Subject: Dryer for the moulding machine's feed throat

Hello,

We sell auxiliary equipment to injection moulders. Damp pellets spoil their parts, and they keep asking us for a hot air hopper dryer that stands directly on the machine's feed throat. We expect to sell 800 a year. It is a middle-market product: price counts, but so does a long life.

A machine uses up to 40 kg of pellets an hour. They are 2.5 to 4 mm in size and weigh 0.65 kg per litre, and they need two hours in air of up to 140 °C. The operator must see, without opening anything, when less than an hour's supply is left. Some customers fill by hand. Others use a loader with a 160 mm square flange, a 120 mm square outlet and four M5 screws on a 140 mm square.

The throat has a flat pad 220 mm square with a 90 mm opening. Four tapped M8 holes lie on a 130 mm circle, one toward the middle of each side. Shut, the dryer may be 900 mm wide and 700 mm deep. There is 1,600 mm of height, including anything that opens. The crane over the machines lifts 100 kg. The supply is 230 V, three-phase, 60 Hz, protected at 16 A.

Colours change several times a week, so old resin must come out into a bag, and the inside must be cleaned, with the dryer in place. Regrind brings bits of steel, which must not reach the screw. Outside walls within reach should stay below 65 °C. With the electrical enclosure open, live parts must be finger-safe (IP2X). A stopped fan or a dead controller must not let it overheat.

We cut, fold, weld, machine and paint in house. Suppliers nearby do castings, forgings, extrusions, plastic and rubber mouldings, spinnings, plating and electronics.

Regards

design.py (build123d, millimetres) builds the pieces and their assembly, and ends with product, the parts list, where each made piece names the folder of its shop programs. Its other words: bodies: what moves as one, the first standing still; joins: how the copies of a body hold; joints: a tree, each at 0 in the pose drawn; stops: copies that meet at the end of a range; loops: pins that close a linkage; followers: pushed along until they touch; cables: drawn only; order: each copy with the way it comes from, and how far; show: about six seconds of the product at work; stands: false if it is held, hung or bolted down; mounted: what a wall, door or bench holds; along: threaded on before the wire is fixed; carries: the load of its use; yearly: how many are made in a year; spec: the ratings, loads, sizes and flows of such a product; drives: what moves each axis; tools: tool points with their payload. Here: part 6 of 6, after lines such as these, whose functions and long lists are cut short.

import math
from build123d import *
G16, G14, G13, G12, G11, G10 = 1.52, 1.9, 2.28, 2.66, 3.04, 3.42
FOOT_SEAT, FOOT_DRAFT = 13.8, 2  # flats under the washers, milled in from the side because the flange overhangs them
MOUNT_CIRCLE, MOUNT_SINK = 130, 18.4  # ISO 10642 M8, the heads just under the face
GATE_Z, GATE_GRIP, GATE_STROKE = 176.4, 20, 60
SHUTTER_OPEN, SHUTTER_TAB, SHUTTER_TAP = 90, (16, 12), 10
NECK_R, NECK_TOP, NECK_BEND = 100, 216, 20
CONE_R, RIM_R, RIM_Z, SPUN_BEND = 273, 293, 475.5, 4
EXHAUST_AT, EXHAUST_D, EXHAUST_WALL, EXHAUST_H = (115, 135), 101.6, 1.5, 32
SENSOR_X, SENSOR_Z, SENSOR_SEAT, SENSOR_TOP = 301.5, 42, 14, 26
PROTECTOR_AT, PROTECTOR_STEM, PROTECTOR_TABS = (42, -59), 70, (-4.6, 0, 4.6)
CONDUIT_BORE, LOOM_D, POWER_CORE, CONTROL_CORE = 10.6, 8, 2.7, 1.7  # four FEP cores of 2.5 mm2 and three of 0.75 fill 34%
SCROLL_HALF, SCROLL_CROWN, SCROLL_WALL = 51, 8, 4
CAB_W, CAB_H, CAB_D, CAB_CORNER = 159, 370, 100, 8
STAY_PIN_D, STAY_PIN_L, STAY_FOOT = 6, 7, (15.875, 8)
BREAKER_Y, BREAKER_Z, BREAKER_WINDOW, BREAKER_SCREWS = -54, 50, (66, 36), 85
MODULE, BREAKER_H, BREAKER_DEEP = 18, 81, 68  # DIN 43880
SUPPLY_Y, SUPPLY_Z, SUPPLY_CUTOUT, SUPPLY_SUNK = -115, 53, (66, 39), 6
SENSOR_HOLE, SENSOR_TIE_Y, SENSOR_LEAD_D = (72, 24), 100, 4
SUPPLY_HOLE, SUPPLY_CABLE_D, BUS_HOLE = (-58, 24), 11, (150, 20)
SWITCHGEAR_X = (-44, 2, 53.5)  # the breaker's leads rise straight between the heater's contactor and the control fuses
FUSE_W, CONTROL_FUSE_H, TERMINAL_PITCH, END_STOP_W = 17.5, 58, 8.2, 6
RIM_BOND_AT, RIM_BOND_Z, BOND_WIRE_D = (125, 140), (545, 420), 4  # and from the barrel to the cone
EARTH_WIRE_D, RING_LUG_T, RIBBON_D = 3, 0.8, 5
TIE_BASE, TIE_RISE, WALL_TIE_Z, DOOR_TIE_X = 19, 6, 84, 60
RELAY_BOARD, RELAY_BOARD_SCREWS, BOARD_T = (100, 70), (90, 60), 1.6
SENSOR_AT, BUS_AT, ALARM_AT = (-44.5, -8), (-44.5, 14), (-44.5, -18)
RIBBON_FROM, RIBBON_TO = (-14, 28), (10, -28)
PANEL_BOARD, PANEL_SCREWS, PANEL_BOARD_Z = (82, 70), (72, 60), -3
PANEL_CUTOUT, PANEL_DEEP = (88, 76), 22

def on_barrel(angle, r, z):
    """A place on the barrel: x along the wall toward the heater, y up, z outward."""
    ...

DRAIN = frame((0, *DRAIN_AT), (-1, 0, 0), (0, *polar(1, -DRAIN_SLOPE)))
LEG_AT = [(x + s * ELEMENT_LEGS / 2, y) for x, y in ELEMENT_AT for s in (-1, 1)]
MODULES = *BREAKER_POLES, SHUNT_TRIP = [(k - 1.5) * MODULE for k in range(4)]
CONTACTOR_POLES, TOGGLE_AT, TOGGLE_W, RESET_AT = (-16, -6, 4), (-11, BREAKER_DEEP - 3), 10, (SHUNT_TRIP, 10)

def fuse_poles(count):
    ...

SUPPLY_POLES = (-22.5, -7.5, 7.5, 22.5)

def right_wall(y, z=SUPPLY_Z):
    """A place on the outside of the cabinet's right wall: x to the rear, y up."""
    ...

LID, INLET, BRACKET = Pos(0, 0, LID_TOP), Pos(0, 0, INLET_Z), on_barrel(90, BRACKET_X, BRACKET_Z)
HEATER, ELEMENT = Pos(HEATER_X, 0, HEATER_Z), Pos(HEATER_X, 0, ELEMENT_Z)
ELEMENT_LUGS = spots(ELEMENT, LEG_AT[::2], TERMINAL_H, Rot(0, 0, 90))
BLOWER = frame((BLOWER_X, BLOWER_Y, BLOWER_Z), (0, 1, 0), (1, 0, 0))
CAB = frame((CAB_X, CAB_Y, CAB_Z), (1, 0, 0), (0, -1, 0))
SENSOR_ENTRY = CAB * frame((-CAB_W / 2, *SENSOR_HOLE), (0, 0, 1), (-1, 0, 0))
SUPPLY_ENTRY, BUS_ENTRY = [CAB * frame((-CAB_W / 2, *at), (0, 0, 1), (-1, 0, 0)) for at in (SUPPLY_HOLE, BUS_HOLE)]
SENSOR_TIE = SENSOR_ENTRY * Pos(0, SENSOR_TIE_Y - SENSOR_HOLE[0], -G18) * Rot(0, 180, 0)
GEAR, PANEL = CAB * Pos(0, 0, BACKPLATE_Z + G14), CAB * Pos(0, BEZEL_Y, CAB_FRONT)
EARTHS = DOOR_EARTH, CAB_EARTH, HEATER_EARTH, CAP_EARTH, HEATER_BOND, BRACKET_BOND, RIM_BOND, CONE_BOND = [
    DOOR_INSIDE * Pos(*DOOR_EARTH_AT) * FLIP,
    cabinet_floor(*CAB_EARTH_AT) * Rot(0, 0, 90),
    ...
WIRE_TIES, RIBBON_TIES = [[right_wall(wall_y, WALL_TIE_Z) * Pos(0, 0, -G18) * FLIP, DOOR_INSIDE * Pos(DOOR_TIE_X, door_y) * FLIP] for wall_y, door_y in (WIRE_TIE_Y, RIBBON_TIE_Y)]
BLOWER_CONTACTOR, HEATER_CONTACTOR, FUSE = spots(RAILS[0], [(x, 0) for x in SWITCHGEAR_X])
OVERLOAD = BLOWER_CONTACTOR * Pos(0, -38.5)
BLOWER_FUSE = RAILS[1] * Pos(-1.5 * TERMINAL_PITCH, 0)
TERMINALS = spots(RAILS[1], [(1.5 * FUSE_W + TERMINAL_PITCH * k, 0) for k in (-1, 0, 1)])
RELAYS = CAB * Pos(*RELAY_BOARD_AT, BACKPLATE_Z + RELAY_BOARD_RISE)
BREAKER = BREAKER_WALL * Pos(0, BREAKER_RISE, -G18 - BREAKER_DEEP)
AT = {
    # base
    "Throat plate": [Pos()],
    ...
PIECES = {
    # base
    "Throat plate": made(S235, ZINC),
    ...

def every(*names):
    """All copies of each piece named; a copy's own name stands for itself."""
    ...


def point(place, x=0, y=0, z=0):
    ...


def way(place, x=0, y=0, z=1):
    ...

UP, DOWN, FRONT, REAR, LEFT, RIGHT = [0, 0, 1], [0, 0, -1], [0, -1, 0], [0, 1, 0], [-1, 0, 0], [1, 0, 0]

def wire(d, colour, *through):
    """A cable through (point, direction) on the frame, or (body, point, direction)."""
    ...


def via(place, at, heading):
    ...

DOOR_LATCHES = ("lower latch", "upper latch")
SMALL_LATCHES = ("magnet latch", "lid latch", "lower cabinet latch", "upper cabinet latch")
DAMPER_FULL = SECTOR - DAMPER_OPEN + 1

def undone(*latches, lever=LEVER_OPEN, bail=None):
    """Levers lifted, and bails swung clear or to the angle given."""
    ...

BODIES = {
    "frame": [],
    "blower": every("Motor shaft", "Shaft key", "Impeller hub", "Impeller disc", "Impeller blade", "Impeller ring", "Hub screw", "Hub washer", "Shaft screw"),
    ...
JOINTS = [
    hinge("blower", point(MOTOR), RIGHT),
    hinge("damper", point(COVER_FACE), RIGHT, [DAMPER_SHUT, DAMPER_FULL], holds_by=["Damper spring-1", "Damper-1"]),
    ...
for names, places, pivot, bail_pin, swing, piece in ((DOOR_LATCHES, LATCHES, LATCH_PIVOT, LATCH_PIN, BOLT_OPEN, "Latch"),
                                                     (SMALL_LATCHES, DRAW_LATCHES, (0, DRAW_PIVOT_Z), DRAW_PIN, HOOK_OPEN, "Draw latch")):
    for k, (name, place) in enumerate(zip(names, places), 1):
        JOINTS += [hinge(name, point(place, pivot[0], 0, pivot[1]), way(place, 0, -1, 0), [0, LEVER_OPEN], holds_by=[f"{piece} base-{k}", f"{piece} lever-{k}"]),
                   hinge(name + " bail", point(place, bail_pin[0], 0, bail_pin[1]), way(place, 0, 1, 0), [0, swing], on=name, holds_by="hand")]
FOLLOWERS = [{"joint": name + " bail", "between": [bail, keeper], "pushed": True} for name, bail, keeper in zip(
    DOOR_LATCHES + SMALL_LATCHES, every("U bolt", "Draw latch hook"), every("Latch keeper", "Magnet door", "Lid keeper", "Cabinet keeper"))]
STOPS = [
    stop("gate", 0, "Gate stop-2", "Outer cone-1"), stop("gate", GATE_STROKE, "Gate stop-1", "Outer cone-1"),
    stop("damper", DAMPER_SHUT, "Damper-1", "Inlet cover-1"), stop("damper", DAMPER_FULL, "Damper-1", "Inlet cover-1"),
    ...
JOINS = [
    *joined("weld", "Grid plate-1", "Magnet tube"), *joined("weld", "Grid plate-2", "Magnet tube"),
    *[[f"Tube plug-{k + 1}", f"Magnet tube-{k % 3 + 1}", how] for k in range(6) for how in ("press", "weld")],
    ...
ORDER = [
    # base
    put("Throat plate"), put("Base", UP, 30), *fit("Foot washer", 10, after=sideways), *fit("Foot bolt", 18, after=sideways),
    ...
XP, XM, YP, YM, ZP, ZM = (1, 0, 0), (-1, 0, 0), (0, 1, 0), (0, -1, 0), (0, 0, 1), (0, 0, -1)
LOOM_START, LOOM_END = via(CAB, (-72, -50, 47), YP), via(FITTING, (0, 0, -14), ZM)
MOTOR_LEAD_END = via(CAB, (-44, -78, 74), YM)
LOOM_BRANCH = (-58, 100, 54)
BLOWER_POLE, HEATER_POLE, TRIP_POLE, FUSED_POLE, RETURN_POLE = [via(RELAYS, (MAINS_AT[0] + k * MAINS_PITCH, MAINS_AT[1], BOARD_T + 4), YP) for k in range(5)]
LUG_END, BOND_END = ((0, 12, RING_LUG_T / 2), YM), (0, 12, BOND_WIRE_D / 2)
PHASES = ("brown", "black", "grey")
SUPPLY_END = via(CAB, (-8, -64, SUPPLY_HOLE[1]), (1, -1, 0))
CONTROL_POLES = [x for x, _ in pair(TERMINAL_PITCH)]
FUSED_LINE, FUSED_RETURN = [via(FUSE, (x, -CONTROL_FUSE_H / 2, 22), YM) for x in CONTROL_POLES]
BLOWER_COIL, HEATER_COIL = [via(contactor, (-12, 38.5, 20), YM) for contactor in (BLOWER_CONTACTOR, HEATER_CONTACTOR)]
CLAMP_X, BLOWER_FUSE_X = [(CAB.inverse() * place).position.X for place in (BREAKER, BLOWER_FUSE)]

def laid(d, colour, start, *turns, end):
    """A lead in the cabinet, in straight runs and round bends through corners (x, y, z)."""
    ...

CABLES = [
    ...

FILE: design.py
    wire(SENSOR_LEAD_D, "grey", via(AT["Thermocouple"][0], (0, 0, SENSOR_TOP), ZP), ([305, 30, 1042], REAR), ([309, 62, 990], DOWN), ([309, 0, 850], [0, -1, -0.5]),
         ([298, -112, 801], FRONT), via(SENSOR_ENTRY, (0, 0, 2), ZM), via(SENSOR_ENTRY, (0, 13, -11), YP), via(SENSOR_TIE, (0, 0, TIE_RISE), YP),
         via(RELAYS, (SENSOR_AT[0], SENSOR_AT[1] - 1.75, BOARD_T + 3), XP)),
    wire(SUPPLY_CABLE_D, "black", via(SUPPLY_ENTRY, (0, 0, 22), ZM), via(SUPPLY_ENTRY, (0, 0, -45), ZM), SUPPLY_END),
    *[wire(3.5, colour, SUPPLY_END, via(CAB, (-3, -96, 70 - 4 * k), YM), via(CAB, (18, SUPPLY_Y - 8, 70 - 4 * k), XP), via(right_wall(SUPPLY_Y), (x, -8, -26), ZP))
      for k, (colour, x) in enumerate(zip((*PHASES, "green"), SUPPLY_POLES))],
    wire(4, "green", via(right_wall(SUPPLY_Y), (SUPPLY_POLES[3], -13, -26), ZM), via(CAB, (28, -164, 32), (-1, -0.3, 0)), via(TERMINALS[2], (0, -22, 26), YP)),
    wire(POWER_CORE, "green", via(TERMINALS[0], (0, 22, 26), YP), via(CAB, (-14, -72, 35), XM), via(CAB, (-54, -70, 36), XM), LOOM_START),
    wire(2.5, "green", via(TERMINALS[1], (0, 22, 26), YP), via(CAB, (-4, -76, 62), (-1, 0, 1)), (MOTOR_LEAD_END[0], FRONT)),
    wire(EARTH_WIRE_D, "green", via(TERMINALS[1], (0, -22, 26), YM), via(CAB, (14, -176, 42), XP), via(CAB_EARTH, *LUG_END)),
    wire(EARTH_WIRE_D, "green", via(TERMINALS[0], (0, -22, 26), YM), via(CAB, (4, -166, 64), ZP), via(CAB, (48, -164, 78), XP), via(WIRE_TIES[0], (0, 0, TIE_RISE), YM), via(CAB, (60, -120, CAB_D - 6), YP),
         ("cabinet door", *via(WIRE_TIES[1], (0, 0, TIE_RISE), YM)), ("cabinet door", *via(DOOR_EARTH, *LUG_END))),
    wire(POWER_CORE, "green", LOOM_END, via(HEATER_EARTH, *LUG_END)),
    wire(POWER_CORE, "green", via(HEATER_EARTH, LUG_END[0], (0, 1, 1)), via(ELEMENT, (-70, -40, 8), YP), via(ELEMENT, (-72, 50, 8), YP), via(ELEMENT, (-74, 50, 25), YM),
         via(ELEMENT, (-72, 0, 22), YM), via(CAP_EARTH, *LUG_END)),
    wire(BOND_WIRE_D, "green", via(HEATER_BOND, BOND_END, YP), via(HEATER_BOND, (-36, 44, 7), XM), via(BRACKET_BOND, BOND_END, YM)),
    wire(BOND_WIRE_D, "green", via(RIM_BOND, BOND_END, YP), via(on_barrel(RIM_BOND_AT[1], RIM_R, RIM_Z), (0, 0, 8), YM), via(CONE_BOND, (0, 40, 14), (0, -1, -0.7)), via(CONE_BOND, BOND_END, YM)),

    *[cable for k, (colour, a, b, c, f) in enumerate(zip(PHASES, SUPPLY_POLES, BREAKER_POLES, CONTACTOR_POLES, fuse_poles(3)[::-1])) for cable in (
        wire(4, colour, via(right_wall(SUPPLY_Y), (a, 6, -26), ZM), via(BREAKER, (b, -BREAKER_H / 2, 24), YP)),
        laid(4, colour, via(BREAKER, (b, BREAKER_H / 2, 24), YP), (CLAMP_X + 24, 102 - 5 * k, 62 - 3 * k), (SWITCHGEAR_X[1] + c, 102 - 5 * k, 56), end=via(HEATER_CONTACTOR, (c, 38.5, 48), YM)),
        laid(3.5, colour, via(BREAKER, (b, BREAKER_H / 2, 19), YP), (CLAMP_X + 19, 3 + 4 * k, BREAKER_Z - b), (CLAMP_X + 19, 3 + 4 * k, 102), (BLOWER_FUSE_X + 2 * f, -65, 102), (BLOWER_FUSE_X + f, -65, 44),
             end=via(BLOWER_FUSE, (f, 38.5, 36), YM)),
        wire(3, colour, via(BLOWER_FUSE, (f, -38.5, 22), YM), via(CAB, (-62, -167, 23 - 3.5 * k), XM), via(CAB, (-73, -150, 10 - 3 * k), YP), via(CAB, (-73, -40, 8 - 2.4 * k), YP), via(CAB, (-73, 70, 17 - 3 * k), YP),
             via(CAB, (-60 + 2 * k, 84, 20 - 4 * k), (1, 0.3, 1 - k / 3)), via(CAB, (-56 + 7 * k, 89, 38), ZP), via(BLOWER_CONTACTOR, (c, 38.5, 42), YM)),
        wire(POWER_CORE, "white", via(HEATER_CONTACTOR, (c, -38.5, 45), YM), via(CAB, (-14 + 7 * k, -40, 40), YM), via(CAB, (-45, -60 - 3 * k, 37), XM), LOOM_START),
        wire(2.5, colour, via(OVERLOAD, (c, -50, 45), YM), MOTOR_LEAD_END),
        wire(POWER_CORE, "white", LOOM_END, *[via(ELEMENT, (-58 - 4 * k, LEG_AT[4 * k][1] - 18, 24), YP)] * bool(k), via(ELEMENT_LUGS[2 * k], *LUG_END)),
        wire(POWER_CORE, "white", via(ELEMENT_LUGS[2 * k - 1], LUG_END[0], YP), *[via(ELEMENT, (-58, 0, 31), YM)] * (not k), via(ELEMENT_LUGS[2 * k], *LUG_END)))],
    *[wire(CONTROL_CORE, "white", LOOM_END, via(ELEMENT, (0, -76, 28), XP), via(AT["Overheat protector"][0], (x, 0, 21), (1, 1, -1))) for x in PROTECTOR_TABS],
    *[laid(3.5, colour, via(HEATER_CONTACTOR, (c, 38.5, 41), YP), (SWITCHGEAR_X[1] + c, 94 - 4 * k, 49), (SWITCHGEAR_X[2] + f, 94 - 4 * k, 47), end=via(FUSE, (f, CONTROL_FUSE_H / 2, 38), YM))
      for k, (colour, c, f) in enumerate(zip(PHASES, CONTACTOR_POLES, CONTROL_POLES[::-1]))],
    laid(CONTROL_CORE, "red", FUSED_LINE, (SWITCHGEAR_X[2] + CONTROL_POLES[0], -3, 32), (73, -3, 34), (73, 89, 36), (-30, 89, 42), (-58, 89, 54), end=via(CAB, LOOM_BRANCH, YP)),
    *[wire(CONTROL_CORE, colour, via(CAB, LOOM_BRANCH, (1, -1, 0)), via(CAB, (-16, 87, 26), XP), pole) for colour, pole in (("white", FUSED_POLE), ("orange", TRIP_POLE))],
    laid(2, "blue", FUSED_RETURN, (SWITCHGEAR_X[2] + CONTROL_POLES[1], 1, 30), (73, 1, 28), (73, 85, 20), (21, 85, 20), end=RETURN_POLE),
    wire(2, "blue", (RETURN_POLE[0], DOWN), via(CAB, (6, 85, 25), XM), HEATER_COIL),
    wire(2, "blue", (HEATER_COIL[0], UP), via(CAB, (-33, 86, 32), XM), BLOWER_COIL),
    wire(2, "red", via(BLOWER_CONTACTOR, (12, 38.5, 20), YP), BLOWER_POLE),
    wire(2, "red", via(BLOWER_CONTACTOR, (15, 38.5, 45), YP), via(CAB, (-14, 86, 34), ZM), HEATER_POLE),
    wire(2, "red", via(OVERLOAD, (15, -50, 45), YM), via(CAB, (-14, -56, 34), XP), via(HEATER_CONTACTOR, (-4, -38.5, 20), YP)),
    laid(2, "orange", via(BREAKER, (SHUNT_TRIP, BREAKER_H / 2, 19), YP), (CLAMP_X + 19, 81, 20), (6, 81, 20), end=TRIP_POLE),
    wire(2, "blue", via(BREAKER, (SHUNT_TRIP, BREAKER_H / 2, 40), YP), (FUSED_RETURN[0], UP)),
    *[wire(2, "violet", via(OVERLOAD, (x, -34, 68), YM), via(CAB, (-69, -30, 69 + 3 * k), YP), via(CAB, (-69, 74, 62 + 3 * k), YP), via(CAB, (-63 + 3 * k, 100, 30), ZM),
           via(RELAYS, (ALARM_AT[0], ALARM_AT[1] - 3.5 * k, BOARD_T + 3), XP)) for k, x in enumerate(CONTACTOR_POLES[:2])],
    wire(RIBBON_D, "grey", via(RELAYS, (*RIBBON_FROM, BOARD_T + 3), ZP), via(CAB, (44, 176, 78), XP), via(RIBBON_TIES[0], (0, 0, TIE_RISE), YP), via(CAB, (59, 132, CAB_D - 7), YM),
         ("cabinet door", *via(RIBBON_TIES[1], (0, 0, TIE_RISE), YP)), ("cabinet door", *via(PANEL, (DOOR_TIE_X - 2, RIBBON_TO[1], -PANEL_DEEP), ZM)),
         ("cabinet door", *via(PANEL, (34, RIBBON_TO[1], -PANEL_DEEP - 18), XM)), ("cabinet door", *via(PANEL, (*RIBBON_TO, -PANEL_DEEP), ZP)),
         ("cabinet door", *via(PANEL, (*RIBBON_TO, PANEL_BOARD_Z - BOARD_T - 3), ZP))),
]

product = {
    "name": "Hot air hopper dryer, 100 kg",
    "yearly": 800,
    "pieces": {name: piece if "bought" in piece else {"folder": name.lower().replace(" ", "_"), **piece} for name, piece in PIECES.items()},
    "bodies": BODIES,
    "joins": JOINS,
    "joints": JOINTS,
    "stops": STOPS,
    "followers": FOLLOWERS,
    "loops": [{"between": ["cabinet stay", "frame"], "type": "slot", "at": point(AT["Stay pin"][0], z=STAY_FOOT[1] + G14 / 2), "axis": UP, "along": way(AT["Door stay"][0], 1, 0, 0)}],
    "drives": [{"joint": "blower", "by": ["Motor case-1", "Motor shaft-1"], "rated": 0.33, "peak": 0.75, "speed": 3400 * 6, "brake": False}],
    "tools": [{"on": "Inner cone-1", "at": [0, 0, RIM_Z], "payload_kg": 100}],
    "carries": [{"on": ["Inner cone-1"], "newtons": 980}],
    "stands": False,  # heater and blower overhang the foot: it must be bolted down
    "mounted": ["Throat plate-1"],  # on the moulding machine's feed throat
    "cables": CABLES,
    "order": ORDER,
    "show": [{"move": {"breaker": 60, "damper": 45}, "seconds": 1}, {"move": {"blower": 1440, "gate": GATE_STROKE}, "seconds": 2, "steady": True},
             {"move": {"breaker": 0, "gate": 0, **undone(*DOOR_LATCHES, lever=30, bail=17), **undone(*SMALL_LATCHES, bail=47)}, "seconds": 0.5},
             {"move": undone(*DOOR_LATCHES, *SMALL_LATCHES), "seconds": 0.5}, {"move": {"door": 100, "lid": 100, "magnet door": 110, "cabinet door": 100}, "seconds": 1.5},
             {"move": {"magnet grid": 70, "drain": SHUTTER_OPEN}, "seconds": 1}],
    "spec": {
        "grams": 86000,
        "size": [805, 594, 1143],  # as drawn, without the exhaust elbow
        "volts": 230, "watts": 6120,
        "hot": {copy: 400 for copy in every("Element")},
        "mates": [["Impeller hub-1", "keyed hub 11"], ["Throat plate-1", f"PCD {MOUNT_CIRCLE}"]],
        "loads": [{"on": "Inner cone-1", "newtons": 980, "way": DOWN}, {"joint": "blower", "newton_metres": 0.75}],
        "work": [{"drive": "gate", "by": "hand", "out": "gate", "travel": GATE_STROKE, "newtons": 60}],
        "flows": [{"of": "air", "bar": 0.014, "in": point(BLOWER, 30, 0, SCROLL_HALF + 12), "out": point(LID, *EXHAUST_AT, EXHAUST_H - 8), "open": {"damper": DAMPER_FULL}},
                  {"of": "pellets", "bar": 0, "in": [0, 0, NECK_TOP], "out": [0, 0, FOOT_SEAT], "open": {"gate": GATE_STROKE}, "shut": {"gate": 0}},
                  {"of": "pellets", "bar": 0, "in": [0, 0, NECK_TOP], "out": point(DRAIN, z=-4), "open": {"gate": GATE_STROKE, "drain": SHUTTER_OPEN}}],
    },
}
